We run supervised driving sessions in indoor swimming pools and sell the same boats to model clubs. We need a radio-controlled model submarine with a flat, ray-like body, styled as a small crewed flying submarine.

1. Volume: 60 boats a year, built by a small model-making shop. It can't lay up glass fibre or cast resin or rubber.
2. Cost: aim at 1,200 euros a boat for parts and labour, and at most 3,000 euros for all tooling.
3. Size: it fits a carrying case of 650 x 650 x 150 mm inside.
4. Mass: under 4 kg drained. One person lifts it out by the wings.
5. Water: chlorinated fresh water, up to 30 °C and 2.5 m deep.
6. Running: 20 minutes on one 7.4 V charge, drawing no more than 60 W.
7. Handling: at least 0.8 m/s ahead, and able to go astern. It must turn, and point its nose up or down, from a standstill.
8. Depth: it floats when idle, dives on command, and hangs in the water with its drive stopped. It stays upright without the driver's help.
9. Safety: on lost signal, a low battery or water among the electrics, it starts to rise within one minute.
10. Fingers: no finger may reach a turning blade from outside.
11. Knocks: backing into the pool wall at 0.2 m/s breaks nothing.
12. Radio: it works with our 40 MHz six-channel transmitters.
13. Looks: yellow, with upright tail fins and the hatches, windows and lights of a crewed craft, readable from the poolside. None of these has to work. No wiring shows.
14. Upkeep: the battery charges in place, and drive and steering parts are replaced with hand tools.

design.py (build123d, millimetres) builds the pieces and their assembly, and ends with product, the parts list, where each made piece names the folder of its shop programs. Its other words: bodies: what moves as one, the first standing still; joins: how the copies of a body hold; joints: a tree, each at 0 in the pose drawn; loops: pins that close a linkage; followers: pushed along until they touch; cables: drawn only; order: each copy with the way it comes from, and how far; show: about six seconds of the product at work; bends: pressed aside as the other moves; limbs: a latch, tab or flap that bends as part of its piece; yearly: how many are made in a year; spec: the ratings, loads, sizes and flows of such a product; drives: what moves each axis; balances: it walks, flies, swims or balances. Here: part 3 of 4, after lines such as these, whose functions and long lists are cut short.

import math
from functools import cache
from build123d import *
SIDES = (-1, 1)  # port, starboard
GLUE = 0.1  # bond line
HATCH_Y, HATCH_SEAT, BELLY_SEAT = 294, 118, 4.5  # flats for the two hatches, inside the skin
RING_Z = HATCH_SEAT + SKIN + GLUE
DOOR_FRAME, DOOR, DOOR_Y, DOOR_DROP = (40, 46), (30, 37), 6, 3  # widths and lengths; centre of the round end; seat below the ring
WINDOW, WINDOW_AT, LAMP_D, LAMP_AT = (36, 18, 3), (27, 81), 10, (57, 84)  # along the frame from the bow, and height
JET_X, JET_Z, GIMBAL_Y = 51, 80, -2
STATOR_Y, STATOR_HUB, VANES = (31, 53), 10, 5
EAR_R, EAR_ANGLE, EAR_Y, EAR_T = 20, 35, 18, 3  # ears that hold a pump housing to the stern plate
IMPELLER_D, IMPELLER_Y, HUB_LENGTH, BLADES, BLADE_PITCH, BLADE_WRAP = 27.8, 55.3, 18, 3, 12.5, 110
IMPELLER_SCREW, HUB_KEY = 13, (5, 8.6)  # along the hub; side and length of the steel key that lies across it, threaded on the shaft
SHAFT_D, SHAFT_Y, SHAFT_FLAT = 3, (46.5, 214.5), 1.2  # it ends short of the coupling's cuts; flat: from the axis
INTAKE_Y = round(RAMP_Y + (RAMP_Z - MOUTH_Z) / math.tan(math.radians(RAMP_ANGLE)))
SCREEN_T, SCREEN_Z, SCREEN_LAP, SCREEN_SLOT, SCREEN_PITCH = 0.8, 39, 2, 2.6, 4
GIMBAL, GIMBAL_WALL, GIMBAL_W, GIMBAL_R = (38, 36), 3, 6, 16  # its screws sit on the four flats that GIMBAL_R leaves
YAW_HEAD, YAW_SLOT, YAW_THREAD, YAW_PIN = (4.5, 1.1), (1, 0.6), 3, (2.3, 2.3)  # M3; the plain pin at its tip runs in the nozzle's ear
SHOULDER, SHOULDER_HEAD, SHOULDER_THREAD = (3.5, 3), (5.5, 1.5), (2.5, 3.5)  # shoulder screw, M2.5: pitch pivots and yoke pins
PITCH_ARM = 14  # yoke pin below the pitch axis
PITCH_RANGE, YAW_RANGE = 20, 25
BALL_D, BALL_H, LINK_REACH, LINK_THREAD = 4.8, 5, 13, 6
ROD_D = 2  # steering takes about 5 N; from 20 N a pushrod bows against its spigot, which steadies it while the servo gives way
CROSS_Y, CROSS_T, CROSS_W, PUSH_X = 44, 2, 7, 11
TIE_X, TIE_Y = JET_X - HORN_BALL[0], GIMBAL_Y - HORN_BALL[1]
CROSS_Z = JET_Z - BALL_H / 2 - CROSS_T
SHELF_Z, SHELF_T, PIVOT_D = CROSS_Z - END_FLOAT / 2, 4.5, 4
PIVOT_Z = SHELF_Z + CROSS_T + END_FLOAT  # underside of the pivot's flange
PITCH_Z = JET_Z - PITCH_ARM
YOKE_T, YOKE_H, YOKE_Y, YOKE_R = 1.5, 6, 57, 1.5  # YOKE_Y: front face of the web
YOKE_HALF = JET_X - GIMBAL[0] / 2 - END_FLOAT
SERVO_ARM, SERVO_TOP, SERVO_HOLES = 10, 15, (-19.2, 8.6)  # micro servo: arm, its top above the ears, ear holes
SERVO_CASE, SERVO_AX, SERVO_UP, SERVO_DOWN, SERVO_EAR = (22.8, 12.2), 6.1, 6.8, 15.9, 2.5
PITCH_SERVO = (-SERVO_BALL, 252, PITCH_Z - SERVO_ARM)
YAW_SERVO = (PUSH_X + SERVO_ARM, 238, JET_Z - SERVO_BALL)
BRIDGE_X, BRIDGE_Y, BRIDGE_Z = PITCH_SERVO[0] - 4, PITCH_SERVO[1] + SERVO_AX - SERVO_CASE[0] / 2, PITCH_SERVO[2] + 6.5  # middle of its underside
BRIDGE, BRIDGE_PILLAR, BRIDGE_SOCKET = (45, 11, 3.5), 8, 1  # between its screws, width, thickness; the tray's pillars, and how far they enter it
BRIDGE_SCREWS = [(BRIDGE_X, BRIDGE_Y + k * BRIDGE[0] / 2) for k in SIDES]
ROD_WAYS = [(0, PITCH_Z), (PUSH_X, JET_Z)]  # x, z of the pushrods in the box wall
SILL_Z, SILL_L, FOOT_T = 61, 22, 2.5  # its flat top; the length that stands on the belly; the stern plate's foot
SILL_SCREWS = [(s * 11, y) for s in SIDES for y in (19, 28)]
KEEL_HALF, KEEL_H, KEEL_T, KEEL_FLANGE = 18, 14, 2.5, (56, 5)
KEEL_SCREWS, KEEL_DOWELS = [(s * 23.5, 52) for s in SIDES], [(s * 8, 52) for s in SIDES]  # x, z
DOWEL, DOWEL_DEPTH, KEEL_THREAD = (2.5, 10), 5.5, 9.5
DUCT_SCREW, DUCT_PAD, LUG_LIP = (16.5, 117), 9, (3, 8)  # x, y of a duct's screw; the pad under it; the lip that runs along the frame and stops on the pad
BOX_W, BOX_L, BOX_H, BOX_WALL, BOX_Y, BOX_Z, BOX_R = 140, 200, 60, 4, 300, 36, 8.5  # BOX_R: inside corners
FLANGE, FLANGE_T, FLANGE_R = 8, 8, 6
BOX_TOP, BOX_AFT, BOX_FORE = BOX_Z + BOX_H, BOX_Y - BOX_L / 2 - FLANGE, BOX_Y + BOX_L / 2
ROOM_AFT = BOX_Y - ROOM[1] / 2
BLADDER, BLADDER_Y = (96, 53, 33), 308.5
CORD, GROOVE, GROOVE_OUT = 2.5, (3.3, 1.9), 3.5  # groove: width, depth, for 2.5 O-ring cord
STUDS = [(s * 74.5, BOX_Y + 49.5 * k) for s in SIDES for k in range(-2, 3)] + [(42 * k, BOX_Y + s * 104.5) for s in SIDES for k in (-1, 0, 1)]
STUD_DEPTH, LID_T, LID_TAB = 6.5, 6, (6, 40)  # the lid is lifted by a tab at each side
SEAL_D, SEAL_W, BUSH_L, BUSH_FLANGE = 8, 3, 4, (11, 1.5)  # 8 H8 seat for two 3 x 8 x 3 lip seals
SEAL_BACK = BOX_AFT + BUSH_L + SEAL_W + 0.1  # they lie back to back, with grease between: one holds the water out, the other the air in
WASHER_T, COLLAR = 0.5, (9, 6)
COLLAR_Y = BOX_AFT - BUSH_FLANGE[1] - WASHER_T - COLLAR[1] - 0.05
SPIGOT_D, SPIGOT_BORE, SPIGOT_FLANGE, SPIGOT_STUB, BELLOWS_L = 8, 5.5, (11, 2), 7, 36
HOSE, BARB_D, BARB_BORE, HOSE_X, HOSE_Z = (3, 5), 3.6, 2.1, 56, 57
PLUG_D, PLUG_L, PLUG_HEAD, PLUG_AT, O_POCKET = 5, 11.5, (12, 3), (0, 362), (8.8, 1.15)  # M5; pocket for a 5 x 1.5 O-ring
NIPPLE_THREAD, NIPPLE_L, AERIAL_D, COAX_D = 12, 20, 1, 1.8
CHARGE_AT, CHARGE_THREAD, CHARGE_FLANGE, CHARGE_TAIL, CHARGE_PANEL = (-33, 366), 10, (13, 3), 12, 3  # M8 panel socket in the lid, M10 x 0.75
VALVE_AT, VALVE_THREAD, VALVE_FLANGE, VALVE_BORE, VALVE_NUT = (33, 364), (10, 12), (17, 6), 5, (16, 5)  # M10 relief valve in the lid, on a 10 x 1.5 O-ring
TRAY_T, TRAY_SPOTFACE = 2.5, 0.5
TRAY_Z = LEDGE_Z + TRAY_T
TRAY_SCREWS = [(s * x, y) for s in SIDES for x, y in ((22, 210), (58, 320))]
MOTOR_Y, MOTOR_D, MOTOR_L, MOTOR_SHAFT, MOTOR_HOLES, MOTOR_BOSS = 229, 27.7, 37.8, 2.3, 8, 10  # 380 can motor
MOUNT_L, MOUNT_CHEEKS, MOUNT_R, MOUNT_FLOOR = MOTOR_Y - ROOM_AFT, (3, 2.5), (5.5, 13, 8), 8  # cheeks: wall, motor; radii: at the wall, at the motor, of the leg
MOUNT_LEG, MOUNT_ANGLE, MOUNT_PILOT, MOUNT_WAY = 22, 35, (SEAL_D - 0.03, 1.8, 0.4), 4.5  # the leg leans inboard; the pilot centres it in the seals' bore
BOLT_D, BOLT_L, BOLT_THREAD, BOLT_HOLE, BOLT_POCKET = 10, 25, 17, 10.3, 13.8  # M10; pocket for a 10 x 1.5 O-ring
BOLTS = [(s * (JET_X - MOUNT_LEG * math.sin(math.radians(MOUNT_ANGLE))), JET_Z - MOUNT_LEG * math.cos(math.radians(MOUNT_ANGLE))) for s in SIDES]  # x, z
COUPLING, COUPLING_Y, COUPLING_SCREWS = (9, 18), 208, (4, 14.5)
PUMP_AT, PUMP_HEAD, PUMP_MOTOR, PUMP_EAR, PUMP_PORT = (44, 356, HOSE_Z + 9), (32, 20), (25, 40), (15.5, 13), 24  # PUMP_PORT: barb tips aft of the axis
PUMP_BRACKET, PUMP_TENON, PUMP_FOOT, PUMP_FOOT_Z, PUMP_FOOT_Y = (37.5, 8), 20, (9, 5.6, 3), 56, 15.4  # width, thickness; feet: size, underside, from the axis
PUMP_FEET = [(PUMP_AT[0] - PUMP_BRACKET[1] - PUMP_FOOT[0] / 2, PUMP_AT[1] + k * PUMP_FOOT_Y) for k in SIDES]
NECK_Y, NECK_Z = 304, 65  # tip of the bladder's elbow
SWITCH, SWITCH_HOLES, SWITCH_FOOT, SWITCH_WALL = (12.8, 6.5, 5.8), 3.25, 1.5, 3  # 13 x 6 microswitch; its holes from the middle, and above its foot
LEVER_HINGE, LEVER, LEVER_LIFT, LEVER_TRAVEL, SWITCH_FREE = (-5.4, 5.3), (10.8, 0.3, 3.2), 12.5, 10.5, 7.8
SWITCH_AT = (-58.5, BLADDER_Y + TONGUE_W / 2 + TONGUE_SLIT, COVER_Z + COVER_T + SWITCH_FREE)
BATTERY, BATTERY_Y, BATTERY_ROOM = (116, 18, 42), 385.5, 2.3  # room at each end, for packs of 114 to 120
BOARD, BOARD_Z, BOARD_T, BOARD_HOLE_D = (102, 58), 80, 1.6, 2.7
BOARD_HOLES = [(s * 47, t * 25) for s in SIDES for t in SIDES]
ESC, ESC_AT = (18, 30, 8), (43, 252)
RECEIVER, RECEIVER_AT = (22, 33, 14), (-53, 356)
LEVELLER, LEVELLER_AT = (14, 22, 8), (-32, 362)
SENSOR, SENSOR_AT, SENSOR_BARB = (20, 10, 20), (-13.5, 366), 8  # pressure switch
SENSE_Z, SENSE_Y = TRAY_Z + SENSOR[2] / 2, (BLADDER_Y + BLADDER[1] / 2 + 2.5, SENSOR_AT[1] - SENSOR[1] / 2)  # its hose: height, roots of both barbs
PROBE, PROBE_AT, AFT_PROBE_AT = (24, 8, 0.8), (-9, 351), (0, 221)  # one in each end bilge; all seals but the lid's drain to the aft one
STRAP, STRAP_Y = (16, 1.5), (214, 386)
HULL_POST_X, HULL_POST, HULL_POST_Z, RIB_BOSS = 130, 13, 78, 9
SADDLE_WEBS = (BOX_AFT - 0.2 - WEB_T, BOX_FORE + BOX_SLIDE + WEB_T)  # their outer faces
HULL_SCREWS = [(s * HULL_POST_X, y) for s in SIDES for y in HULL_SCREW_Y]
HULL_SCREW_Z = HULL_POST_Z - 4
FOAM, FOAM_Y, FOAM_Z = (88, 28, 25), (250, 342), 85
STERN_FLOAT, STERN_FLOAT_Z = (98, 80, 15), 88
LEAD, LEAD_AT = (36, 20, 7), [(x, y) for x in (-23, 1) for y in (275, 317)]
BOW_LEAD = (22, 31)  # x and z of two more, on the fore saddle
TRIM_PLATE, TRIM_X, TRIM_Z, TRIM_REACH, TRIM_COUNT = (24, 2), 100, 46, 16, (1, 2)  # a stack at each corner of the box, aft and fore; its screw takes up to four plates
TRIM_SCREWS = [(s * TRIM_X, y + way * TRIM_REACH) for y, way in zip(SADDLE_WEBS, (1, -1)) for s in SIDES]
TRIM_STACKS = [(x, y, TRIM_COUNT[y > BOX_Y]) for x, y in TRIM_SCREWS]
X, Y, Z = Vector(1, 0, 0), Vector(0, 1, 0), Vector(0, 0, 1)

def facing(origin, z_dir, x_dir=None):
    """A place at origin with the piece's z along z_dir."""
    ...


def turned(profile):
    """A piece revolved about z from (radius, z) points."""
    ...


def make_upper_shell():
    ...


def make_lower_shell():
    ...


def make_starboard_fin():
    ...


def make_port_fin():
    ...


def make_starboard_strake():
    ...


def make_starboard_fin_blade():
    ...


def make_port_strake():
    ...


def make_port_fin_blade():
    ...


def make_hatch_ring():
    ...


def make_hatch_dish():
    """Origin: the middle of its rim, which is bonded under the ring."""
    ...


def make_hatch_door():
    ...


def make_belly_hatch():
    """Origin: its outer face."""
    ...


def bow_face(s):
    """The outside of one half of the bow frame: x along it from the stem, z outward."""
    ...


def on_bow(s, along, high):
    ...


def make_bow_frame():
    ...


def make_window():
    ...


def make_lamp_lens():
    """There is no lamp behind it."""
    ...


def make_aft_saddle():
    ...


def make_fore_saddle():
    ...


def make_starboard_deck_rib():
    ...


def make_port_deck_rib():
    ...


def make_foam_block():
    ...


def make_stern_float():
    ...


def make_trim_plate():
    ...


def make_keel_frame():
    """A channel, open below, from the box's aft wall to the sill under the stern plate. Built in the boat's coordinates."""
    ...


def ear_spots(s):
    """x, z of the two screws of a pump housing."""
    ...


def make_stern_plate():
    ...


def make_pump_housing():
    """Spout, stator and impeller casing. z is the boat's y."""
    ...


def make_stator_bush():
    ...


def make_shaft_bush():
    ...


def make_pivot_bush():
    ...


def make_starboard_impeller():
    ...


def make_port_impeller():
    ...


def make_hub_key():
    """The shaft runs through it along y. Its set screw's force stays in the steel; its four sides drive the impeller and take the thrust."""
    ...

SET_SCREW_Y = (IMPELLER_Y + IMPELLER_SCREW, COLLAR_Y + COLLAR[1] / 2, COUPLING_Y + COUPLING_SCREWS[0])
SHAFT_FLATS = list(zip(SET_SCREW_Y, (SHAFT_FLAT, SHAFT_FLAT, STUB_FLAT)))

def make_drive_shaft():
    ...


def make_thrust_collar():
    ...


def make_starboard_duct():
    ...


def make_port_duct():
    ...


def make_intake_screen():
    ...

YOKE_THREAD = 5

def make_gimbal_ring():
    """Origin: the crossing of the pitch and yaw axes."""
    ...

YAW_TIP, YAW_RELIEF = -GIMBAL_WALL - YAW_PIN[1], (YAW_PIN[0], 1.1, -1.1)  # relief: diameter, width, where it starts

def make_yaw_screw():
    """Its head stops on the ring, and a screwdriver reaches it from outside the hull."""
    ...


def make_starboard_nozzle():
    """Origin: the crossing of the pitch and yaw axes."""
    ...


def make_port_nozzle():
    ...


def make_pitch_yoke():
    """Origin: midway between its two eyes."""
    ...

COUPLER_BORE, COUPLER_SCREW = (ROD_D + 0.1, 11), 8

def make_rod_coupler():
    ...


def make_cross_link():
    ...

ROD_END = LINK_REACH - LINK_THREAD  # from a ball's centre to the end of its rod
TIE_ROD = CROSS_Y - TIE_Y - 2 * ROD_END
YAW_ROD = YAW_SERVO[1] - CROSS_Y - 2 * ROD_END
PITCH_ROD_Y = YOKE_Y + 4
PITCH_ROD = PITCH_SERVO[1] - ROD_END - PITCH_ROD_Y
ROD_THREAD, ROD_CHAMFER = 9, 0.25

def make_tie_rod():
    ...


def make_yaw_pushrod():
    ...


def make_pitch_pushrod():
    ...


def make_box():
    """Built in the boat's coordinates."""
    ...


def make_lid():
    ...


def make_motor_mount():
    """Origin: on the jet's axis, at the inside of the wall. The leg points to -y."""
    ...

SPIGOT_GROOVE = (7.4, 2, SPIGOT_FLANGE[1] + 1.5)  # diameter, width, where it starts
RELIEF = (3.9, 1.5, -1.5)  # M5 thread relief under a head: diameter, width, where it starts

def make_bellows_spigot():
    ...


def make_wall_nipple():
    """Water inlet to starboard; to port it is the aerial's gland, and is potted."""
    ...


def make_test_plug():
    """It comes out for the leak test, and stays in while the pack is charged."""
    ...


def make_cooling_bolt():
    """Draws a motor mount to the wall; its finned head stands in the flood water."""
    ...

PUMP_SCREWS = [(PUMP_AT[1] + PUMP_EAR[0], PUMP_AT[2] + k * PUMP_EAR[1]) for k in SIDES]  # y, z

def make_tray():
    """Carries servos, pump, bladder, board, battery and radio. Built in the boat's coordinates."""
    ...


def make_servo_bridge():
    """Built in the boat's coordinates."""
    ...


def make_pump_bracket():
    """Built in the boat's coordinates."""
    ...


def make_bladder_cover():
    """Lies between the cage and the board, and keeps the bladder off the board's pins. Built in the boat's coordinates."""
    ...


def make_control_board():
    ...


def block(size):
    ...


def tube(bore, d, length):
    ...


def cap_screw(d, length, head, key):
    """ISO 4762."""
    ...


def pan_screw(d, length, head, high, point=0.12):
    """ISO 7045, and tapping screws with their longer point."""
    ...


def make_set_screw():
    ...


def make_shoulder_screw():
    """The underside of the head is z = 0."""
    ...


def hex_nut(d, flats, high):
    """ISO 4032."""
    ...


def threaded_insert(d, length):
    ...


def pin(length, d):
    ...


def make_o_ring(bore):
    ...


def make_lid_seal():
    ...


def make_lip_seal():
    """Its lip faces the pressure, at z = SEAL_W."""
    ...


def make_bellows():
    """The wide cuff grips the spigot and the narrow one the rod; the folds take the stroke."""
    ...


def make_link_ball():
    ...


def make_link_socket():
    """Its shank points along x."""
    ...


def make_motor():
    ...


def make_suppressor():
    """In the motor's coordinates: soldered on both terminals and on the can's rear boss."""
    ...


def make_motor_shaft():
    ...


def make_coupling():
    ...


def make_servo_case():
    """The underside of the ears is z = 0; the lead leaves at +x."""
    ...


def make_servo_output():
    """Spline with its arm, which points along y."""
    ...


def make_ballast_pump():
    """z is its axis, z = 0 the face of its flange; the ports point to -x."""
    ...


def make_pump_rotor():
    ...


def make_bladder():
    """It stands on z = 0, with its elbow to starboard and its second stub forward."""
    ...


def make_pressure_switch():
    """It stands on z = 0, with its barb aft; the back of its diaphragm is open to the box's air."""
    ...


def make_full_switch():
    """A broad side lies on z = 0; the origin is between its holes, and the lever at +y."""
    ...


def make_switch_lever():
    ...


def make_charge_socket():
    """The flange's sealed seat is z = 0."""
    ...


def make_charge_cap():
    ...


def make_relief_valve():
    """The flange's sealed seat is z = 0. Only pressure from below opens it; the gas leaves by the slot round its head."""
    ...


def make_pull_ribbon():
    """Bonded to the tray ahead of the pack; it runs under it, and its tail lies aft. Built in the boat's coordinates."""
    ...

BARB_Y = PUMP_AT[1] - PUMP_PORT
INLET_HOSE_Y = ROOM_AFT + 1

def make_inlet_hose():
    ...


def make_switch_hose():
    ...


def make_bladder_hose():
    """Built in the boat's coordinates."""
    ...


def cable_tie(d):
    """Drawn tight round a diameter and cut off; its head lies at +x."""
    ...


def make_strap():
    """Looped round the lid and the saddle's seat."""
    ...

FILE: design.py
# ================================================================ assembly
def along_jet(s, y):
    """On a jet's axis: the piece's z points forward and its y up."""
    return facing((s * JET_X, y, JET_Z), Y, -X)


def on_mount(s):
    return along_jet(s, ROOM_AFT) * Rot(0, 0, s * MOUNT_ANGLE)


def on_motor(s):
    return on_mount(s) * Pos(0, 0, MOUNT_L) * Rot(0, 180, 0)


SWITCH_PLACE = facing(Vector(SWITCH_AT) - Y * SWITCH[2], Y)
PITCH_BALL, YAW_BALL = Vector(0, PITCH_SERVO[1], PITCH_Z), Vector(PUSH_X, YAW_SERVO[1], JET_Z)
# Each ball link: centre, the way its screw head lies, the way its shank points
LINKS = [*[(Vector(s * TIE_X, TIE_Y, JET_Z), Z, Y) for s in SIDES], *[(Vector(s * TIE_X, CROSS_Y, JET_Z), Z, -Y) for s in SIDES],
         (Vector(PUSH_X, CROSS_Y, JET_Z), Z, Y), (YAW_BALL, Z, -Y), (PITCH_BALL, X, -Y)]
SERVOS = [facing(PITCH_SERVO, X, Y), facing(YAW_SERVO, Z, Y)]
LID_TOP, PIVOT_HEAD = BOX_TOP + LID_T, GIMBAL[0] / 2 + SHOULDER[1]
CUFF_Y, NOSE_Y = BOX_AFT - SPIGOT_GROOVE[2] - SPIGOT_GROOVE[1] / 2, BOX_AFT - SPIGOT_FLANGE[1] - BELLOWS_L + 2.5
# Each small tie: what it binds, and where
TIES = [("Inlet hose-1", (HOSE_X, INLET_HOSE_Y + 2.7, HOSE_Z)), ("Inlet hose-1", (HOSE_X, BARB_Y + 4, HOSE_Z)),
        ("Bladder hose-1", (HOSE_X, NECK_Y - 4, NECK_Z)), ("Bladder hose-1", (HOSE_X, BARB_Y + 4, 2 * PUMP_AT[2] - HOSE_Z)),
        *[(f"Bellows-{n}", (x, NOSE_Y, z)) for n, (x, z) in enumerate(ROD_WAYS, 1)],
        *[("Switch hose-1", (SENSOR_AT[0], y - 4 * k, SENSE_Z)) for k, y in zip(SIDES, SENSE_Y)]]

if __name__ == "__main__":
    window, lens, foam, lead, screen = make_window(), make_lamp_lens(), make_foam_block(), block(LEAD), make_intake_screen()
    housing, stator_bush, shaft, collar, shaft_bush = make_pump_housing(), make_stator_bush(), make_drive_shaft(), make_thrust_collar(), make_shaft_bush()
    gimbal, tie_rod, spigot, nipple = make_gimbal_ring(), make_tie_rod(), make_bellows_spigot(), make_wall_nipple()
    motor, motor_shaft, coupling, servo, servo_output = make_motor(), make_motor_shaft(), make_coupling(), make_servo_case(), make_servo_output()
    ball, socket, bellows, lip_seal, o_ring, strap = make_link_ball(), make_link_socket(), make_bellows(), make_lip_seal(), make_o_ring(PLUG_D), make_strap()
    set_screw, nut, washer, insert, esc = make_set_screw(), hex_nut(3, 5.5, 2.4), tube(3.2, 7, WASHER_T), threaded_insert(3, 4), block(ESC)
    lock_nut, small_insert, hub_key = hex_nut(2, 4, 1.6), threaded_insert(2, 3), make_hub_key()
    stud, yaw_screw, shoulder_screw = turned([(0, -16), (1.15, -16), (1.5, -15.64), (1.5, 0), (0, 0)]), make_yaw_screw(), make_shoulder_screw()
    m2x8, m3x10, m3x6, m3x8, m25x5 = cap_screw(2, 8, 3.8, 1.5), cap_screw(3, 10, 5.5, 2.5), pan_screw(3, 6, 5.6, 2.4), pan_screw(3, 8, 5.6, 2.4), cap_screw(2.5, 5, 4.5, 2)
    m3x12, m16x12, switch_nut, board_tapping = cap_screw(3, 12, 5.5, 2.5), cap_screw(1.6, 12, 3, 1.5), hex_nut(1.6, 3.2, 1.3), pan_screw(2.2, 16, 4.2, 1.8, 0.8)
    mount, bolt, bolt_ring, suppressor = make_motor_mount(), make_cooling_bolt(), make_o_ring(BOLT_D), make_suppressor()
    trim_plate, dowel, probe = make_trim_plate(), pin(DOWEL[1], DOWEL[0]), block(PROBE)
    small_tapping, tapping = pan_screw(2.2, 9.5, 4.2, 1.8, 0.8), pan_screw(2.9, 9.5, 5.6, 2.4, 0.8)
    small_tie, cuff_tie = cable_tie(HOSE[1] - 0.4), cable_tie(SPIGOT_D + 1.7)
    pump_place = facing(PUMP_AT, X, Y)
    assembly = Compound(children=[
        Location() * make_lower_shell(),  # Lower shell-1
        Location() * make_upper_shell(),  # Upper shell-1
        Location() * make_port_fin(),  # Port fin-1
        Location() * make_starboard_fin(),  # Starboard fin-1
        Location() * make_port_fin_blade(),  # Port fin blade-1
        Location() * make_starboard_fin_blade(),  # Starboard fin blade-1
        Location() * make_port_strake(),  # Port strake-1
        Location() * make_starboard_strake(),  # Starboard strake-1
        Location((0, HATCH_Y, RING_Z)) * make_hatch_ring(),  # Hatch ring-1
        Location((0, HATCH_Y, RING_Z)) * make_hatch_dish(),  # Hatch dish-1
        Location((0, HATCH_Y, RING_Z - DOOR_DROP)) * make_hatch_door(),  # Hatch door-1
        Location((0, HATCH_Y, 0)) * make_belly_hatch(),  # Belly hatch-1
        Location() * make_bow_frame(),  # Bow frame-1
        *[on_bow(s, *WINDOW_AT).location * window for s in SIDES],  # Window
        *[on_bow(s, *LAMP_AT).location * lens for s in SIDES],  # Lamp lens
        Location() * make_aft_saddle(),  # Aft saddle-1
        Location() * make_fore_saddle(),  # Fore saddle-1
        Location() * make_port_deck_rib(),  # Port deck rib-1
        Location() * make_starboard_deck_rib(),  # Starboard deck rib-1

        *[facing((s * (HULL_POST_X - RIB_BOSS / 2), y, FOAM_Z), X * -s) * foam for s in SIDES for y in FOAM_Y],  # Foam block
        *[Location((x, y, BELLY_SEAT + GLUE), (0, 0, 90)) * lead for x, y in LEAD_AT],  # Trim weight
        *[facing((s * BOW_LEAD[0], SADDLE_WEBS[1] + GLUE, BOW_LEAD[1]), Y) * lead for s in SIDES],  # Trim weight
        Location((0, BOX_AFT - GLUE - STERN_FLOAT[1] / 2, STERN_FLOAT_Z)) * make_stern_float(),  # Stern float-1
        Location() * make_keel_frame(),  # Keel frame-1
        *[Location((x, y, SILL_Z)) * insert for x, y in SILL_SCREWS],  # Insert
        *[facing((x, y, HULL_POST_Z), -Z) * insert for x, y in HULL_SCREWS],  # Insert
        *[Location((s * DUCT_SCREW[0], DUCT_SCREW[1], SILL_Z)) * insert for s in SIDES],  # Insert
        *[Location((x, y, TRIM_Z)) * insert for x, y in TRIM_SCREWS],  # Insert
        *[Location((x, y, BRIDGE_Z + BRIDGE_SOCKET)) * insert for x, y in BRIDGE_SCREWS],  # Insert
        *[Location((x, y, TRIM_Z + k * TRIM_PLATE[1])) * trim_plate for k in range(max(TRIM_COUNT)) for x, y, count in TRIM_STACKS if k < count],  # Trim plate
        *[Location((x, y, TRIM_Z + count * TRIM_PLATE[1])) * m3x12 for x, y, count in TRIM_STACKS],  # Trim screw
        *[facing((x, BOX_AFT + DOWEL_DEPTH, z), -Y) * dowel for x, z in KEEL_DOWELS],  # Keel dowel
        *[facing((x, BOX_AFT - KEEL_FLANGE[1], z), -Y) * m3x12 for x, z in KEEL_SCREWS],  # Keel screw
        *[facing((x, y, HULL_SCREW_Z), -Z) * m3x10 for x, y in HULL_SCREWS],  # Hull screw
        Location() * make_port_duct(),  # Port duct-1
        Location() * make_starboard_duct(),  # Starboard duct-1
        *[Location((s * JET_X, INTAKE_Y, SCREEN_Z)) * screen for s in SIDES],  # Intake screen
        Location() * make_stern_plate(),  # Stern plate-1
        *[Location((x, y, SILL_Z + FOOT_T)) * m3x6 for x, y in SILL_SCREWS],  # Sill screw
        *[Location((s * DUCT_SCREW[0], DUCT_SCREW[1], SILL_Z + FOOT_T)) * m3x6 for s in SIDES],  # Duct screw
        *[along_jet(s, 0) * Rot(0, 0, s * EAR_ANGLE) * housing for s in SIDES],  # Pump housing
        *[along_jet(s, STATOR_Y[1]) * stator_bush for s in SIDES],  # Stator bush
        along_jet(-1, IMPELLER_Y) * make_port_impeller(),  # Port impeller-1
        along_jet(1, IMPELLER_Y) * make_starboard_impeller(),  # Starboard impeller-1
        *[along_jet(s, SHAFT_Y[0]) * shaft for s in SIDES],  # Drive shaft
        *[along_jet(s, COLLAR_Y) * collar for s in SIDES],  # Thrust collar
        *[along_jet(s, BOX_AFT - BUSH_FLANGE[1] - WASHER_T) * washer for s in SIDES],  # Thrust washer
        *[facing((s * JET_X, BOX_AFT, JET_Z), -Y) * shaft_bush for s in SIDES],  # Shaft bush
        *[facing((s * JET_X, SEAL_BACK, JET_Z), way) * lip_seal for way in (-Y, Y) for s in SIDES],  # Lip seal
        *[along_jet(s, COUPLING_Y) * coupling for s in SIDES],  # Coupling
        *[Location((s * JET_X, y, JET_Z + flat + 3)) * set_screw for s in SIDES for y, flat in SHAFT_FLATS],  # Set screw
        *[Location((s * JET_X, COUPLING_Y + COUPLING_SCREWS[1], JET_Z + MOTOR_SHAFT / 2 + 3)) * set_screw for s in SIDES],  # Set screw
        Location((0, YOKE_Y + COUPLER_SCREW, PITCH_Z + ROD_D / 2 + 3)) * set_screw,  # Set screw-9
        *[on_mount(s) * mount for s in SIDES],  # Motor mount
        *[facing((x, BOX_AFT, z), -Y) * bolt for x, z in BOLTS],  # Cooling bolt
        *[facing((x, BOX_AFT + O_POCKET[1] / 2, z), -Y) * bolt_ring for x, z in BOLTS],  # Bolt O-ring
        *[on_motor(s) * motor for s in SIDES],  # Motor
        *[on_motor(s) * motor_shaft for s in SIDES],  # Motor shaft
        *[on_motor(s) * suppressor for s in SIDES],  # Suppressor
        *[on_motor(s) * Pos(k * MOTOR_HOLES, 0, MOUNT_CHEEKS[1]) * m25x5 for s in SIDES for k in SIDES],  # Motor screw
        *[Location((s * JET_X, GIMBAL_Y, JET_Z), (0, 0, 90 - 90 * s)) * gimbal for s in SIDES],  # Gimbal ring
        Location((-JET_X, GIMBAL_Y, JET_Z)) * make_port_nozzle(),  # Port nozzle-1
        Location((JET_X, GIMBAL_Y, JET_Z)) * make_starboard_nozzle(),  # Starboard nozzle-1
        *[facing((s * JET_X, GIMBAL_Y, JET_Z + k * GIMBAL[1] / 2), Z * k) * yaw_screw for s in SIDES for k in SIDES],  # Yaw screw
        *[facing((s * (JET_X + k * PIVOT_HEAD), GIMBAL_Y, JET_Z), X * (s * k)) * shoulder_screw for s in SIDES for k in SIDES],  # Pivot screw
        *[facing((s * (JET_X - PIVOT_HEAD), GIMBAL_Y, PITCH_Z), X * -s) * shoulder_screw for s in SIDES],  # Pivot screw
        Location((0, GIMBAL_Y, PITCH_Z)) * make_pitch_yoke(),  # Pitch yoke-1
        facing((0, YOKE_Y, PITCH_Z), Y, -X) * make_rod_coupler(),  # Rod coupler-1
        facing((0, PITCH_ROD_Y, PITCH_Z), Y) * make_pitch_pushrod(),  # Pitch pushrod-1
        facing((PUSH_X, CROSS_Y + ROD_END, JET_Z), Y) * make_yaw_pushrod(),  # Yaw pushrod-1
        *[facing((s * TIE_X, TIE_Y + ROD_END, JET_Z), Y) * tie_rod for s in SIDES],  # Tie rod
        Location((0, CROSS_Y, CROSS_Z)) * make_cross_link(),  # Cross link-1
        Location((0, CROSS_Y, PIVOT_Z)) * make_pivot_bush(),  # Pivot bush-1
        *[facing(at, head, shank) * ball for at, head, shank in LINKS],  # Link ball
        *[facing(at, head, shank) * socket for at, head, shank in LINKS],  # Link socket
        *[facing(at + head * (BALL_H / 2), head) * m2x8 for at, head, _ in LINKS],  # Small screw
        Location((0, CROSS_Y, PIVOT_Z + 1)) * m2x8,  # Small screw-8
        *[facing((x, EAR_Y + EAR_T, z), Y) * m2x8 for s in SIDES for x, z in ear_spots(s)],  # Small screw
        *[Location((s * TIE_X, TIE_Y, JET_Z - BALL_H / 2)) * small_insert for s in SIDES],  # Small insert
        Location((0, CROSS_Y, SHELF_Z)) * small_insert,  # Small insert-3
        *[facing((x, EAR_Y, z), Y) * small_insert for s in SIDES for x, z in ear_spots(s)],  # Small insert
        *[Location((s * JET_X, SET_SCREW_Y[0], JET_Z)) * hub_key for s in SIDES],  # Hub key
        *[facing(at + shank * LINK_REACH, shank) * lock_nut for at, _, shank in LINKS],  # Lock nut
        Location() * make_box(),  # Box-1
        Location((0, BOX_Y, BOX_TOP - GROOVE[1] + CORD / 2)) * make_lid_seal(),  # Lid seal-1
        Location((0, BOX_Y, BOX_TOP)) * make_lid(),  # Lid-1
        *[Location((x, y, BOX_TOP - STUD_DEPTH + 16)) * stud for x, y in STUDS],  # Stud
        *[Location((x, y, LID_TOP)) * washer for x, y in STUDS],  # Washer
        *[Location((x, y, LID_TOP + WASHER_T)) * nut for x, y in STUDS],  # Nut
        Location((*PLUG_AT, LID_TOP)) * make_test_plug(),  # Test plug-1
        facing((*PLUG_AT, BOX_TOP), -Z) * hex_nut(PLUG_D, 8, 4.7),  # Plug nut-1
        Location((*CHARGE_AT, BOX_TOP + CHARGE_PANEL)) * make_charge_socket(),  # Charge socket-1
        facing((*CHARGE_AT, BOX_TOP), -Z) * hex_nut(CHARGE_THREAD, 12, 2.5),  # Socket nut-1
        Location((*CHARGE_AT, BOX_TOP + CHARGE_PANEL + CHARGE_FLANGE[1])) * make_charge_cap(),  # Socket cap-1
        Location((*VALVE_AT, LID_TOP)) * make_relief_valve(),  # Relief valve-1
        facing((*VALVE_AT, BOX_TOP), -Z) * hex_nut(VALVE_THREAD[0], *VALVE_NUT),  # Valve nut-1
        Location((*VALVE_AT, LID_TOP - O_POCKET[1] / 2)) * bolt_ring,  # Bolt O-ring-3
        *[facing((s * HOSE_X, BOX_AFT, HOSE_Z), -Y) * nipple for s in SIDES],  # Wall nipple
        facing((-HOSE_X, BOX_AFT - PLUG_HEAD[1], HOSE_Z), Y) * tube(AERIAL_D, BARB_BORE - 0.04, NIPPLE_L + PLUG_HEAD[1]),  # Potting-1
        *[facing((s * HOSE_X, BOX_AFT + O_POCKET[1] / 2, HOSE_Z), -Y) * o_ring for s in SIDES],  # O-ring
        Location((*PLUG_AT, LID_TOP - O_POCKET[1] / 2)) * o_ring,  # O-ring-3
        *[facing((x, BOX_AFT, z), -Y) * spigot for x, z in ROD_WAYS],  # Bellows spigot
        *[facing((x, BOX_AFT - SPIGOT_FLANGE[1], z), -Y) * bellows for x, z in ROD_WAYS],  # Bellows
        *[facing((x, CUFF_Y, z), Y) * cuff_tie for x, z in ROD_WAYS],  # Cuff tie
        *[facing(at, Y) * small_tie for _, at in TIES],  # Hose tie
        *[Location((0, y, 0)) * strap for y in STRAP_Y],  # Strap
        Location() * make_tray(),  # Tray-1
        *[Location((x, y, TRAY_Z - TRAY_SPOTFACE)) * m3x8 for x, y in TRAY_SCREWS],  # Tray screw
        Location() * make_servo_bridge(),  # Servo bridge-1
        *[Location((x, y, BRIDGE_Z + BRIDGE[2])) * m3x6 for x, y in BRIDGE_SCREWS],  # Bridge screw
        *[place * servo for place in SERVOS],  # Servo
        *[place * servo_output for place in SERVOS],  # Servo arm
        *[place * Pos(x, 0, SERVO_EAR) * small_tapping for place in SERVOS for x in SERVO_HOLES],  # Tapping screw
        Location() * make_pump_bracket(),  # Pump bracket-1
        *[Location((x, y, PUMP_FOOT_Z + PUMP_FOOT[2])) * small_tapping for x, y in PUMP_FEET],  # Tapping screw
        *[Location((x, BLADDER_Y + y, BOARD_Z + BOARD_T)) * board_tapping for x, y in BOARD_HOLES],  # Board screw
        Location() * make_bladder_cover(),  # Bladder cover-1
        SWITCH_PLACE * make_full_switch(),  # Full switch-1
        SWITCH_PLACE * make_switch_lever(),  # Switch lever-1
        *[SWITCH_PLACE * facing((k * SWITCH_HOLES, 0, 0), -Z) * m16x12 for k in SIDES],  # Switch screw
        *[SWITCH_PLACE * Pos(k * SWITCH_HOLES, 0, SWITCH[2] + SWITCH_WALL) * switch_nut for k in SIDES],  # Switch nut
        Location((0, BLADDER_Y, BOARD_Z)) * make_control_board(),  # Control board-1
        pump_place * make_ballast_pump(),  # Ballast pump-1
        pump_place * make_pump_rotor(),  # Pump rotor-1
        *[facing((PUMP_AT[0] + 2, y, z), X) * tapping for y, z in PUMP_SCREWS],  # Pump screw
        Location((0, BLADDER_Y, BOX_Z + BOX_WALL)) * make_bladder(),  # Bladder-1
        facing((HOSE_X, INLET_HOSE_Y, HOSE_Z), Y) * make_inlet_hose(),  # Inlet hose-1
        Location() * make_bladder_hose(),  # Bladder hose-1
        Location((0, BATTERY_Y, TRAY_Z)) * block(BATTERY),  # Battery-1
        Location() * make_pull_ribbon(),  # Pull ribbon-1
        *[Location((s * ESC_AT[0], ESC_AT[1], TRAY_Z)) * esc for s in SIDES],  # Speed controller
        Location((*RECEIVER_AT, TRAY_Z)) * block(RECEIVER),  # Receiver-1
        Location((*LEVELLER_AT, TRAY_Z)) * block(LEVELLER),  # Leveller-1
        Location((*SENSOR_AT, TRAY_Z)) * make_pressure_switch(),  # Pressure switch-1
        facing((SENSOR_AT[0], SENSE_Y[0] + 1, SENSE_Z), Y) * make_switch_hose(),  # Switch hose-1
        *[Location((*at, BOX_Z + BOX_WALL)) * probe for at in (PROBE_AT, AFT_PROBE_AT)],  # Leak probe
    ])

# ================================================================ product
YELLOW, GREEN, GREY, SILVER, BLACK = "#dc9c14 paint", "#2f4a2c paint", "#77777a paint", "#9c8f8c paint", "black plastic"


def made(name, material, finish, **more):
    return {name: {"folder": name.lower().replace(" ", "_"), "material": material, "finish": finish, **more}}


def bought(name, what, material, finish, grams, **more):
    return {name: {"bought": what, "material": material, "finish": finish, "grams": grams, **more}}


def standard(name, what, material="stainless steel 304", finish="stainless steel"):
    return {name: {"bought": what, "material": material, "finish": finish}}


def thread(d, start, end, male=False, pitch=None):
    return {"male": male, "d": d, "pitch": pitch or {2: 0.4, 2.5: 0.45, 3: 0.5, 5: 0.8, 10: 1.5}[d], "from": list(start), "to": list(end)}


def copies(name, *numbers):
    return [f"{name}-{n}" for n in numbers]


def put(names, way=None, travel=None, **more):
    step = {"put": [names] if isinstance(names, str) else names, **more}
    return {**step, "from": list(way), "travel": travel} if way else step


def group(name, *steps):
    return {"group": name, "steps": list(steps)}


MOTOR = "small brushed DC motor 380, 6 V, 15000 rpm"
SERVO = "hobby servo micro 13 g, metal gears, 0.18 N m, with a 10 mm arm"
PUMP = "peristaltic pump with suppressed gear motor, 6 V 3 W, 400 rpm, 230 ml/min"
LINK = "ball link M2, 4.8 mm ball"
MICROSWITCH = "lever microswitch 13 x 6, 3 A, wired to common and normally closed"
CONNECTOR = "circular connector M8 A, 4 pins, panel, front mount, 30 V, 3 A, IP68"
VALVE = "relief valve for underwater battery housings, M10, 5 mm bore, opens outward at 0.5 bar, with nut"
ROD_THREADS = {length: [thread(2, (0, 0, length), (0, 0, length - ROD_THREAD), True), thread(2, (0, 0, 0), (0, 0, ROD_THREAD), True)] for length in (TIE_ROD, YAW_ROD, PITCH_ROD)}
PIECES = {
    **made("Lower shell", "ABS", YELLOW), **made("Upper shell", "ABS", YELLOW),
    **made("Port fin", "PETG", YELLOW), **made("Starboard fin", "PETG", YELLOW),
    **made("Port fin blade", "PETG", GREEN), **made("Starboard fin blade", "PETG", GREEN), **made("Port strake", "PETG", GREEN), **made("Starboard strake", "PETG", GREEN),
    **made("Hatch ring", "ABS", SILVER), **made("Hatch dish", "resin", "#7a6c68 paint"), **made("Hatch door", "resin", "#7a6c68 paint"),
    **made("Belly hatch", "PETG", SILVER), **made("Bow frame", "resin", GREY),
    **made("Window", "acrylic", "clear"), **made("Lamp lens", "acrylic", "clear"),
    **made("Aft saddle", "PETG", "white plastic"), **made("Fore saddle", "PETG", "white plastic"),
    **made("Port deck rib", "PETG", "white plastic"), **made("Starboard deck rib", "PETG", "white plastic"),
    **made("Foam block", "foam", "#e6a9b4 plastic"), **made("Stern float", "foam", "#e6a9b4 plastic"), **made("Keel frame", "PETG", "white plastic"),
    **made("Trim plate", "stainless steel 316", "stainless steel"), **made("Bladder cover", "PETG", "white plastic"),
    **made("Motor mount", "aluminium 6061-T6", "aluminium", threads=[thread(BOLT_D, (0, -MOUNT_LEG, 0), (0, -MOUNT_LEG, MOUNT_L))]),
    **made("Cooling bolt", "aluminium 6061-T6", "aluminium", threads=[thread(BOLT_D, (0, 0, -BOLT_L), (0, 0, BOLT_THREAD - BOLT_L), True)]),
    **made("Port duct", "resin", BLACK), **made("Starboard duct", "resin", BLACK), **made("Intake screen", "stainless steel 316", "stainless steel"),
    **made("Stern plate", "resin", GREY), **made("Pump housing", "resin", BLACK), **made("Stator bush", "phosphor bronze", "bronze"),
    **made("Port impeller", "resin", BLACK), **made("Starboard impeller", "resin", BLACK),
    **made("Drive shaft", "stainless steel 316", "stainless steel"), **made("Thrust collar", "stainless steel 316", "stainless steel"),
    **made("Shaft bush", "phosphor bronze", "bronze"),
    **made("Hub key", "stainless steel 316", "stainless steel", threads=[thread(3, (0, 0, HUB_KEY[1] / 2), (0, 0, 0))]),
    **made("Gimbal ring", "aluminium 6061-T6", "black anodised",
           threads=[thread(YAW_THREAD, (0, 0, k * GIMBAL[1] / 2), (0, 0, k * (GIMBAL[1] / 2 - GIMBAL_WALL))) for k in SIDES]
           + [thread(SHOULDER_THREAD[0], (k * GIMBAL[0] / 2, 0, 0), (k * (GIMBAL[0] / 2 - GIMBAL_WALL), 0, 0)) for k in SIDES]
           + [thread(SHOULDER_THREAD[0], (-GIMBAL[0] / 2, 0, -PITCH_ARM), (YOKE_THREAD - GIMBAL[0] / 2, 0, -PITCH_ARM))]),
    **made("Yaw screw", "stainless steel 316", "stainless steel", threads=[thread(YAW_THREAD, (0, 0, -GIMBAL_WALL), (0, 0, YAW_RELIEF[2]), True)]),
    **made("Port nozzle", "resin", BLACK), **made("Starboard nozzle", "resin", BLACK),
    **made("Pitch yoke", "brass C260", "brass"), **made("Rod coupler", "brass C360", "brass"), **made("Cross link", "brass C260", "brass"),
    **made("Pivot bush", "stainless steel 316", "stainless steel"),
    **made("Pitch pushrod", "brass C360", "brass", threads=ROD_THREADS[PITCH_ROD][:1]), **made("Yaw pushrod", "brass C360", "brass", threads=ROD_THREADS[YAW_ROD]),
    **made("Tie rod", "brass C360", "brass", threads=ROD_THREADS[TIE_ROD]),
    **made("Box", "PVC", "#8d9296 plastic", threads=[thread(PLUG_D, (s * HOSE_X, BOX_AFT + O_POCKET[1], HOSE_Z), (s * HOSE_X, ROOM_AFT, HOSE_Z)) for s in SIDES]
           + [thread(3, (x, y, BOX_TOP), (x, y, BOX_TOP - FLANGE_T)) for x, y in STUDS]
           + [thread(3, (x, BOX_AFT, z), (x, BOX_AFT + KEEL_THREAD - 1, z)) for x, z in KEEL_SCREWS]),
    **made("Lid", "PC", "clear"),
    **made("Test plug", "brass C360", "brass", threads=[thread(PLUG_D, (0, 0, -PLUG_L), (0, 0, -RELIEF[1]), True)]),
    **made("Wall nipple", "brass C360", "brass", threads=[thread(PLUG_D, (0, 0, -NIPPLE_THREAD), (0, 0, -RELIEF[1]), True)]),
    **made("Bellows spigot", "brass C360", "brass"), **made("Tray", "ASA", "white plastic"), **made("Control board", "FR4", "green plastic"),
    **made("Servo bridge", "ASA", "white plastic"), **made("Pump bracket", "ASA", "white plastic"),
    **bought("Motor", MOTOR, "steel", "zinc steel", 70.2, threads=[thread(2.5, (k * MOTOR_HOLES, 0, 0), (k * MOTOR_HOLES, 0, -3.5)) for k in SIDES]),
    **bought("Motor shaft", MOTOR, "steel", "steel", 0.5), **bought("Suppressor", "motor suppressor board, 3 x 100 nF", "FR4", "green plastic", 0.5),
    **bought("Coupling", "flexible beam coupling 2.3 x 2.3, 9 x 18", "aluminium", "aluminium", 2.6, threads=[thread(3, (0, COUPLING[0] / 2, z), (0, 1, z)) for z in COUPLING_SCREWS]),
    **bought("Servo", SERVO, "pa6, glass-filled", BLACK, 12.7),
    **bought("Servo arm", SERVO, "aluminium", "aluminium", 1.2, threads=[thread(2, (0, SERVO_ARM, SERVO_TOP), (0, SERVO_ARM, SERVO_TOP - 3))]),
    **bought("Link ball", LINK, "brass", "brass", 0.35),
    **bought("Link socket", LINK, "PA6", BLACK, 0.2, threads=[thread(2, (LINK_REACH, 0, 0), (LINK_REACH - LINK_THREAD - 1.5, 0, 0))]),
    **bought("Ballast pump", PUMP, "steel and PP", "#3d6fb0 plastic", 88), **bought("Pump rotor", PUMP, "acetal (POM)", "white plastic", 3),
    **bought("Bladder", "ballast bladder 170 ml with a hose elbow and a second stub", "TPU", "#2450c8 plastic", 11),
    **bought("Inlet hose", "silicone hose 3 x 5, 134 long", "silicone", "white rubber", 2, tube=5),
    **bought("Bladder hose", "silicone hose 3 x 5, 45 long", "silicone", "white rubber", 0.7, tube=5),
    **bought("Switch hose", "silicone hose 3 x 5, 22 long", "silicone", "white rubber", 0.3, tube=5),
    **bought("Bellows", "rubber bellows for a 2 mm pushrod, 36 long", "rubber EPDM", "black rubber", 1.2),
    **bought("Lip seal", "rotary shaft seal 3 x 8 x 3, NBR", "rubber NBR", "black rubber", 0.2),
    **bought("Lid seal", "O-ring 205 x 2.5, NBR", "rubber NBR", "black rubber", 3.9),
    **bought("Thrust washer", "ptfe washer M3, 3.2 x 7 x 0.5", "PTFE", "white plastic", 0.03),
    **bought("Strap", "hook-and-loop strap 16 wide", "fabric", "black fabric", 4),
    **bought("Hose tie", "cable tie 2.5 x 100", "PA6", BLACK, 0.1), **bought("Cuff tie", "cable tie 2.5 x 150", "PA6", BLACK, 0.2),
    **bought("Potting", "epoxy potting resin", "epoxy resin", BLACK, 0.1),
    **bought("Trim weight", "coated lead trim weight 36 x 20 x 7", "lead", "dark grey paint", 57),
    **bought("Battery", "lithium polymer pack 2S 7.4 V 3.3 Ah with 30 A protection board, balancer and thermistor, XT30 plug", "lithium polymer", "#e0c020 plastic", 190),
    **bought("Speed controller", "reversible brushed speed controller 7.4 V 10 A, JST VH lead with plus on pin 1", "FR4", "red plastic", 12),
    **bought("Receiver", "radio receiver 40 MHz, 6 channels, PPM output, aerial socket, 5 V", "ABS", BLACK, 14),
    **bought("Leveller", "pitch leveller module, 5 V", "FR4", "blue plastic", 4),
    **bought("Pressure switch", "miniature pressure switch for water, opens at 15 to 25 mbar gauge, gold contacts 24 V 20 mA, 3 mm barb", "PA6", BLACK, 5),
    **bought("Leak probe", "leak probe, two bare tracks, 5 V", "FR4", "green plastic", 0.3),
    **bought("Full switch", MICROSWITCH, "pbt", BLACK, 0.5), **bought("Switch lever", MICROSWITCH, "stainless steel 301", "stainless steel", 0.1),
    **bought("Charge socket", CONNECTOR, "brass, nickel plated", "nickel", 7,
             threads=[thread(CHARGE_THREAD, (0, 0, -CHARGE_TAIL), (0, 0, 0), True, 0.75), thread(8, (0, 0, CHARGE_FLANGE[1]), (0, 0, CHARGE_FLANGE[1] - 7), pitch=1)]),
    **bought("Socket nut", CONNECTOR, "brass, nickel plated", "nickel", 1, threads=[thread(CHARGE_THREAD, (0, 0, 0), (0, 0, 2.5), pitch=0.75)]),
    **bought("Socket cap", "sealing cap M8 x 1 with gasket, IP68", "PA6", BLACK, 1, threads=[thread(8, (0, 0, -5), (0, 0, 0), True, 1)]),
    **bought("Relief valve", VALVE, "aluminium", "black anodised", 5, threads=[thread(VALVE_THREAD[0], (0, 0, -VALVE_THREAD[1]), (0, 0, -2), True)]),
    **bought("Valve nut", VALVE, "aluminium", "black anodised", 2, threads=[thread(VALVE_THREAD[0], (0, 0, 0), (0, 0, VALVE_NUT[1]))]),
    **bought("Pull ribbon", "polyester ribbon 16 wide", "fabric", "red fabric", 0.3),
    **bought("Pivot screw", "shoulder screw 3.5 x 3, M2.5, low head, hexagon socket 2, A4", "stainless steel 316", "stainless steel", 0.6,
             threads=[thread(SHOULDER_THREAD[0], (0, 0, -SHOULDER[1] - SHOULDER_THREAD[1]), (0, 0, -SHOULDER[1]), True)]),
    **bought("Small insert", "knurled bond-in bush M2, 3 over the knurl, 3 long", "brass", "brass", 0.1, threads=[thread(2, (0, 0, 0), (0, 0, -3))]),
    "O-ring": {"bought": "ORING 5x1.5"}, "Bolt O-ring": {"bought": "ORING 10x1.5"}, "Insert": {"bought": "INSERT M3x4"},
    **standard("Trim screw", "ISO4762 M3x12"), **standard("Keel screw", "ISO4762 M3x12"), **standard("Keel dowel", "ISO2338 2.5x10"), **standard("Duct screw", "ISO7045 M3x6"),
    **standard("Board screw", "TAPPING 2.2x16"), **standard("Switch screw", "ISO4762 M1.6x12"), **standard("Switch nut", "ISO4032 M1.6"),
    **standard("Hull screw", "ISO4762 M3x10"), **standard("Small screw", "ISO4762 M2x8"), **standard("Sill screw", "ISO7045 M3x6"),
    **standard("Tray screw", "ISO7045 M3x8"), **standard("Motor screw", "ISO4762 M2.5x5"), **standard("Set screw", "ISO4026 M3x3"),
    **standard("Tapping screw", "TAPPING 2.2x9.5"), **standard("Pump screw", "TAPPING 2.9x9.5"),
    **standard("Stud", "ROD M3x16"), **standard("Nut", "ISO4032 M3", "brass", "brass"), **standard("Washer", "ISO7089 M3"),
    **standard("Lock nut", "ISO4032 M2"), **standard("Bridge screw", "ISO7045 M3x6"), **standard("Plug nut", "ISO4032 M5"),
}

NAMED = [(1, -1, "Port", "port"), (2, 1, "Starboard", "starboard")]  # copy number, side, name


def ball_of(*numbers):
    return copies("Link ball", *numbers) + copies("Small screw", *numbers)


def link(n):
    return [f"Link ball-{n}", f"Link socket-{n}"]


BODIES = {"hull": ["Lower shell-1"], "pump rotor": ["Pump rotor-1"], "switch lever": ["Switch lever-1"],
          "pitch rod": ["Pitch yoke-1", "Rod coupler-1", "Set screw-9", "Pitch pushrod-1", "Lock nut-7", "Link socket-7"], "pitch servo arm": ["Servo arm-1", *ball_of(7)],
          "cross link": ["Cross link-1", *ball_of(3, 4, 5)], "yaw rod": ["Yaw pushrod-1", *copies("Lock nut", 5, 6), *copies("Link socket", 5, 6)], "yaw servo arm": ["Servo arm-2", *ball_of(6)]}
# Set screws, and the screws of motors, link balls and pivots, get a drop of thread locker; the studs are set in epoxy;
# the motors' faces and the cooling bolts' threads get thermal paste. None of it is listed
JOINS = [[name, "Lower shell-1", "glue"] for name in ["Aft saddle-1", "Fore saddle-1", "Keel frame-1", "Bow frame-1", "Belly hatch-1", *copies("Trim weight", 1, 2, 3, 4)]]
JOINS += [["Hatch ring-1", "Upper shell-1", "glue"], ["Hatch dish-1", "Hatch ring-1", "glue"], ["Hatch door-1", "Hatch dish-1", "glue"],
          ["Rod coupler-1", "Pitch yoke-1", "solder"], ["Stern float-1", "Box-1", "glue"],
          *[[name, "Fore saddle-1", "glue"] for name in copies("Trim weight", 5, 6)],
          ["Inlet hose-1", "Wall nipple-2", "press"], ["Inlet hose-1", "Ballast pump-1", "press"], ["Bladder hose-1", "Ballast pump-1", "press"], ["Bladder hose-1", "Bladder-1", "press"],
          ["Switch hose-1", "Bladder-1", "press"], ["Switch hose-1", "Pressure switch-1", "press"],
          ["Strap-1", "Aft saddle-1", "tie"], ["Strap-2", "Fore saddle-1", "tie"], ["Strap-1", "Lid-1", "tie"], ["Strap-2", "Lid-1", "tie"]]
# The battery sits in its fence on hook-and-loop tape and lifts out; the others are on foam tape
JOINS += [[name, "Tray-1", "glue"] for name in ["Battery-1", "Pull ribbon-1", "Receiver-1", "Leveller-1", "Pressure switch-1", *copies("Speed controller", 1, 2)]]
JOINS += [["Plug nut-1", "Lid-1", "glue"], ["Potting-1", "Wall nipple-1", "glue"]]
JOINS += [[f"Hose tie-{n}", name, "tie"] for n, (name, _) in enumerate(TIES, 1)] + [[f"Cuff tie-{n}", f"Bellows-{n}", "tie"] for n in (1, 2)]
# Heat-set inserts are melted into the filament prints; resin doesn't melt, and takes bonded ones
JOINS += [[name, "Keel frame-1", "press"] for name in copies("Insert", 1, 2, 3, 4, 9, 10)] + [[name, "Tray-1", "press"] for name in copies("Insert", 15, 16)]
JOINS += [[name, "Stern plate-1", "glue"] for name in copies("Small insert", 3, 4, 5, 6, 7)]

JOINTS = [{"name": "ballast pump", "type": "hinge", "on": "hull", "moves": "pump rotor", "at": PUMP_AT, "axis": X},
          {"name": "switch lever", "type": "hinge", "on": "hull", "moves": "switch lever", "at": (SWITCH_PLACE * Pos(*LEVER_HINGE, SWITCH[2] / 2)).position, "axis": -Y,
           "range": [0, LEVER_TRAVEL]}]
LOOPS = []
for n, s, Side, side in NAMED:
    BODIES[f"{side} impeller"] = [f"{Side} impeller-1", f"Hub key-{n}", f"Drive shaft-{n}", f"Thrust collar-{n}", f"Coupling-{n}", f"Motor shaft-{n}", *copies("Set screw", 3 * n - 2, 3 * n - 1, 3 * n, 6 + n)]
    BODIES[f"{side} gimbal"] = [f"Gimbal ring-{n}", *copies("Yaw screw", 2 * n - 1, 2 * n), *copies("Pivot screw", 2 * n - 1, 2 * n, 4 + n)]
    BODIES[f"{side} nozzle"] = [f"{Side} nozzle-1", f"Small insert-{n}", *ball_of(n)]
    BODIES[f"{side} tie rod"] = [f"Tie rod-{n}", *copies("Lock nut", n, n + 2), *copies("Link socket", n, n + 2)]
    JOINS += [[f"{Side} {name}-1", "Upper shell-1", "glue"] for name in ("fin", "strake", "deck rib")]
    JOINS += [[f"{Side} fin blade-1", f"{Side} fin-1", "glue"], [f"{Side} duct-1", "Lower shell-1", "glue"], [f"Intake screen-{n}", f"{Side} duct-1", "glue"],
              [f"Window-{n}", "Bow frame-1", "glue"], [f"Lamp lens-{n}", "Bow frame-1", "glue"], [f"Bellows spigot-{n}", "Box-1", "glue"],
              [f"Bellows-{n}", f"Bellows spigot-{n}", "press"], [f"Lip seal-{n}", "Box-1", "press"], [f"Shaft bush-{n}", "Box-1", "press"],
              [f"Lip seal-{n + 2}", "Box-1", "press"], [f"Leak probe-{n}", "Box-1", "glue"], [f"Keel dowel-{n}", "Box-1", "glue"], [f"Suppressor-{n}", f"Motor-{n}", "solder"],
              [f"Insert-{10 + n}", "Aft saddle-1", "press"], [f"Insert-{12 + n}", "Fore saddle-1", "press"],
              [f"Stator bush-{n}", f"Pump housing-{n}", "glue"], [f"Small insert-{n}", f"{Side} nozzle-1", "glue"]]
    for k in (2 * n - 1, 2 * n):
        JOINS += [[f"Foam block-{k}", f"{Side} deck rib-1", "glue"], [f"Insert-{4 + k}", f"{Side} deck rib-1", "press"]]
    centre = (s * JET_X, GIMBAL_Y, JET_Z)
    JOINTS += [{"name": f"{side} impeller", "type": "hinge", "on": "hull", "moves": f"{side} impeller", "at": (s * JET_X, IMPELLER_Y, JET_Z), "axis": Y},
               {"name": "nozzle pitch" if s < 0 else "starboard pitch", "type": "hinge", "on": "hull", "moves": f"{side} gimbal", "at": centre, "axis": X,
                **({"range": [-PITCH_RANGE, PITCH_RANGE]} if s < 0 else {})},
               {"name": "nozzle yaw" if s < 0 else "starboard yaw", "type": "hinge", "on": f"{side} gimbal", "moves": f"{side} nozzle", "at": centre, "axis": Z,
                **({"range": [-YAW_RANGE, YAW_RANGE]} if s < 0 else {})},
               {"name": f"{side} tie", "type": "ball", "on": f"{side} nozzle", "moves": f"{side} tie rod", "at": LINKS[n - 1][0], "axis": Z}]
    LOOPS += [{"between": [f"{side} tie rod", "cross link"], "type": "ball", "at": LINKS[n + 1][0]}]
JOINTS += [{"name": "yoke eye", "type": "hinge", "on": "port gimbal", "moves": "pitch rod", "at": (-YOKE_HALF, GIMBAL_Y, PITCH_Z), "axis": X},
           {"name": "pitch servo", "type": "hinge", "on": "hull", "moves": "pitch servo arm", "at": PITCH_SERVO, "axis": X},
           {"name": "cross link", "type": "hinge", "on": "hull", "moves": "cross link", "at": (0, CROSS_Y, CROSS_Z), "axis": Z},
           {"name": "yaw rod end", "type": "hinge", "on": "cross link", "moves": "yaw rod", "at": LINKS[4][0], "axis": Z},
           {"name": "yaw servo", "type": "hinge", "on": "hull", "moves": "yaw servo arm", "at": YAW_SERVO, "axis": Z}]
LOOPS += [{"between": ["pitch rod", "starboard gimbal"], "at": (YOKE_HALF, GIMBAL_Y, PITCH_Z), "axis": X},
          {"between": ["pitch rod", "pitch servo arm"], "type": "ball", "at": PITCH_BALL},
          {"between": ["yaw rod", "yaw servo arm"], "type": "ball", "at": YAW_BALL}]


def stern_side(n, s, Side):
    """The steps that put one nozzle in its ring, and one bush in its housing."""
    return [group(f"nozzle {n}", put(f"{Side} nozzle-1"), put(f"Small insert-{n}", Z, 5)),
            group(f"gimbal {n}", put(f"Gimbal ring-{n}"), put(f"@nozzle {n}", -Y, 20), put(f"Yaw screw-{2 * n - 1}", -Z, 8), put(f"Yaw screw-{2 * n}", Z, 8)),
            group(f"housing {n}", put(f"Pump housing-{n}"), put(f"Stator bush-{n}", Y, 32)),
            group(f"tie {n}", put(f"Tie rod-{n}"), put(f"Lock nut-{n}", -Y, 9), put(f"Lock nut-{n + 2}", Y, 9), put(link(n + 2), Y, 8))]


def jet_side(n, Side):
    """The steps that put one motor on its mount, one collar and washer on their shaft, and one screen in its duct."""
    return [group(f"motor {n}", put([f"Motor-{n}", f"Motor shaft-{n}"]), put(f"Suppressor-{n}", Y, 5), put(f"Coupling-{n}", -Y, 10), put(f"Set screw-{6 + n}", Z, 6),
                  put(f"Motor mount-{n}", -Y, 25), put(copies("Motor screw", 2 * n - 1, 2 * n), -Y, 30)),
            group(f"shaft {n}", put(f"Drive shaft-{n}"), put(f"Thrust collar-{n}", Y, 32), put(f"Set screw-{3 * n - 1}", Z, 6), put(f"Thrust washer-{n}", Y, 26)),
            group(f"intake {n}", put(f"{Side} duct-1"), put(f"Intake screen-{n}", -Z, 35)),
            group(f"impeller {n}", put(f"{Side} impeller-1"), put(f"Hub key-{n}", Z, 11))]


ORDER = [
    put("Lower shell-1"),
    put("Belly hatch-1", -Z, 10), put(copies("Trim weight", 1, 2, 3, 4), Z, 100),
    *[group(f"{End.lower()} saddle", put(f"{End} saddle-1"), put(copies("Insert", 10 + n, 11 + n), Z, 6),
            *[put(copies("Trim plate", 2 * k + n, 2 * k + n + 1), Z, 6) for k in range(count)], put(copies("Trim screw", n, n + 1), Z, 14))
      for n, End, count in zip((1, 3), ("Aft", "Fore"), TRIM_COUNT)],
    *[group(f"{side} rib", put(f"{Side} deck rib-1"), put(copies("Insert", 3 + 2 * n, 4 + 2 * n), -Z, 6), put(copies("Foam block", 2 * n - 1, 2 * n), X * -s, 6)) for n, s, Side, side in NAMED],
    # Saddles and ribs are screwed into one frame before any of them is bonded, so the top's four bosses always find their sockets again.
    group("frame", put("@aft saddle"), put(["@port rib", "@starboard rib"], Z, 30), put(copies("Hull screw", 1, 3), -Z, 45), put("@fore saddle", -Z, 40), put(copies("Hull screw", 2, 4), -Z, 45)),
    put("@frame", Z, 100), put(copies("Trim weight", 5, 6), Z, 80),
    group("bow", put("Bow frame-1"), *[put([f"Window-{n}", f"Lamp lens-{n}"], bow_face(s).z_dir, 8) for n, s, *_ in NAMED]), put("@bow", Z, 50),
    *[step for n, _, Side, _ in NAMED for step in jet_side(n, Side)],
    group("pitch servo", put("Servo bridge-1"), put(["Servo-1", "Servo arm-1"], X, 20), put(copies("Tapping screw", 1, 2), X, 11), put(link(7), X, 6), put("Small screw-7", X, 9)),
    group("pump", put("Pump bracket-1"), put(["Ballast pump-1", "Pump rotor-1"], Z, 40), put(copies("Pump screw", 1, 2), X, 12)),
    group("tray", put("Tray-1"), put(copies("Insert", 15, 16), Z, 6),
          put(["Servo-2", "Servo arm-2"], path=[[-13, 0, 0], [0, 0, 30]]), put(copies("Tapping screw", 3, 4), Z, 12), put(link(6), Z, 8), put("Small screw-6", Z, 10),
          put([*copies("Speed controller", 1, 2), "Receiver-1", "Leveller-1"], Z, 50), put("Pull ribbon-1", Z, 50)),
    group("bladder", put("Bladder-1"), put("Switch hose-1", Y, 10), put("Pressure switch-1", Y, 10), put(copies("Hose tie", 7, 8), in_place="tied")),
    group("cover", put("Bladder cover-1"), put(["Full switch-1", "Switch lever-1"], Z, 15), put(copies("Switch screw", 1, 2), -Y, 14), put(copies("Switch nut", 1, 2), Y, 5)),
    group("pitch rod", put("Pitch pushrod-1"), put("Lock nut-7", Y, 9)), group("yaw rod", put("Yaw pushrod-1"), put("Lock nut-6", Y, 9)),
    group("dry box", put("Box-1"), put(copies("Lip seal", 3, 4), Y, 8), put(copies("Lip seal", 1, 2), -Y, 12), put(copies("Shaft bush", 1, 2), -Y, 10),
          put(copies("Bellows spigot", 1, 2) + copies("Keel dowel", 1, 2), -Y, 14), put(copies("Stud", *range(1, 17)), Z, 10), put(copies("Leak probe", 1, 2), Z, 70),
          put(copies("O-ring", 1, 2), -Y, 5), put(copies("Wall nipple", 1, 2), -Y, 24), put("Potting-1", in_place="poured"),
          put("@tray", Z, 65), put(copies("Tray screw", 1, 2, 3, 4), Z, 60), put("@bladder", Z, 70),
          put(["@motor 1", "@motor 2"], path=[[0, 3, 0], [0, 0, 55]]), put(copies("Bolt O-ring", 1, 2), -Y, 5), put(copies("Cooling bolt", 1, 2), -Y, 28),
          put("@cover", Z, 35), put("Control board-1", Z, 35), put(copies("Board screw", 1, 2, 3, 4), Z, 35), put("Battery-1", Z, 60),
          # Pump and pitch servo go in last, and come out first: no seal but the lid's is opened for them
          put("@pump", Z, 55), put(copies("Tapping screw", 5, 6), Z, 50), put(["Inlet hose-1", "Bladder hose-1"], in_place="threaded"), put(copies("Hose tie", 1, 2, 3, 4), in_place="tied"),
          put("@pitch servo", Z, 55), put(copies("Bridge screw", 1, 2), Z, 40),
          put("@pitch rod", -Y, 70), put("@yaw rod", -Y, 55), put(copies("Bellows", 1, 2), -Y, 145),
          put(copies("Cuff tie", 1, 2) + copies("Hose tie", 5, 6), in_place="tied"), put("Lock nut-5", -Y, 9), put(link(5), -Y, 8)),
    group("keel", put("Keel frame-1"), put(copies("Insert", 1, 2, 3, 4, 9, 10), Z, 6)),
    *[step for n, s, Side, _ in NAMED for step in stern_side(n, s, Side)],
    group("yoke", put("Pitch yoke-1"), put("Rod coupler-1", Y, 5)),
    group("stern", put("Stern plate-1"), put("Small insert-3", Z, 5), put(copies("Small insert", 4, 5, 6, 7), Y, 5), put(["@housing 1", "@housing 2"], Y, 40), put(copies("Small screw", 9, 10, 11, 12), Y, 10),
          put(["@gimbal 1", "@gimbal 2"], -Y, 15), *[put(f"Pivot screw-{2 * n - (k < 0)}", X * (s * k), 8) for n, s, *_ in NAMED for k in SIDES],
          put("@yoke", Y, 65), *[put(f"Pivot screw-{4 + n}", X * -s, 8) for n, s, *_ in NAMED],
          put("Cross link-1", Z, 10), put("Pivot bush-1", Z, 6), put("Small screw-8", Z, 10),
          put(["@tie 1", "@tie 2"], Y, 50), put(copies("Small screw", 3, 4), Z, 10), put(link(1), -Y, 8), put(link(2), -Y, 8), put(copies("Small screw", 1, 2), Z, 10)),
    # The whole drive is built on the bench and run in; only then are sill and ducts bedded on the belly, which gives to meet them.
    group("drive", put("@dry box"), put("@shaft 1", -Y, 25), put("@shaft 2", -Y, 25), put(copies("Set screw", 3, 6), Z, 25),
          put("@keel", path=[[0, -6, 0], [0, 0, -30]]), put(copies("Keel screw", 1, 2), -Y, 14),
          put("@intake 1", -Y, 165), put("@intake 2", -Y, 165), put(copies("Duct screw", 1, 2), Z, 40),
          put(["@impeller 1", "@impeller 2"], -Y, 30), put(copies("Set screw", 1, 4), Z, 20),
          put("@stern", -Y, 90), put(copies("Sill screw", 1, 2, 3, 4), Z, 50), put(["Set screw-9", "Small screw-5"], Z, 40)),
    put("@drive", Z, 100),
    group("lid", put("Lid-1"), put("Plug nut-1", -Z, 6), put("Charge socket-1", Z, 20), put("Socket nut-1", -Z, 14), put("Socket cap-1", Z, 8),
          put("Bolt O-ring-3", Z, 5), put("Relief valve-1", Z, 20), put("Valve nut-1", -Z, 12)),
    put("Lid seal-1", Z, 15), put("@lid", Z, 25), put(copies("Washer", *range(1, 17)), Z, 6), put(copies("Nut", *range(1, 17)), Z, 6),
    put("O-ring-3", Z, 5), put("Test plug-1", Z, 14), put(copies("Strap", 1, 2), in_place="tied"), put("Stern float-1", Z, 25),
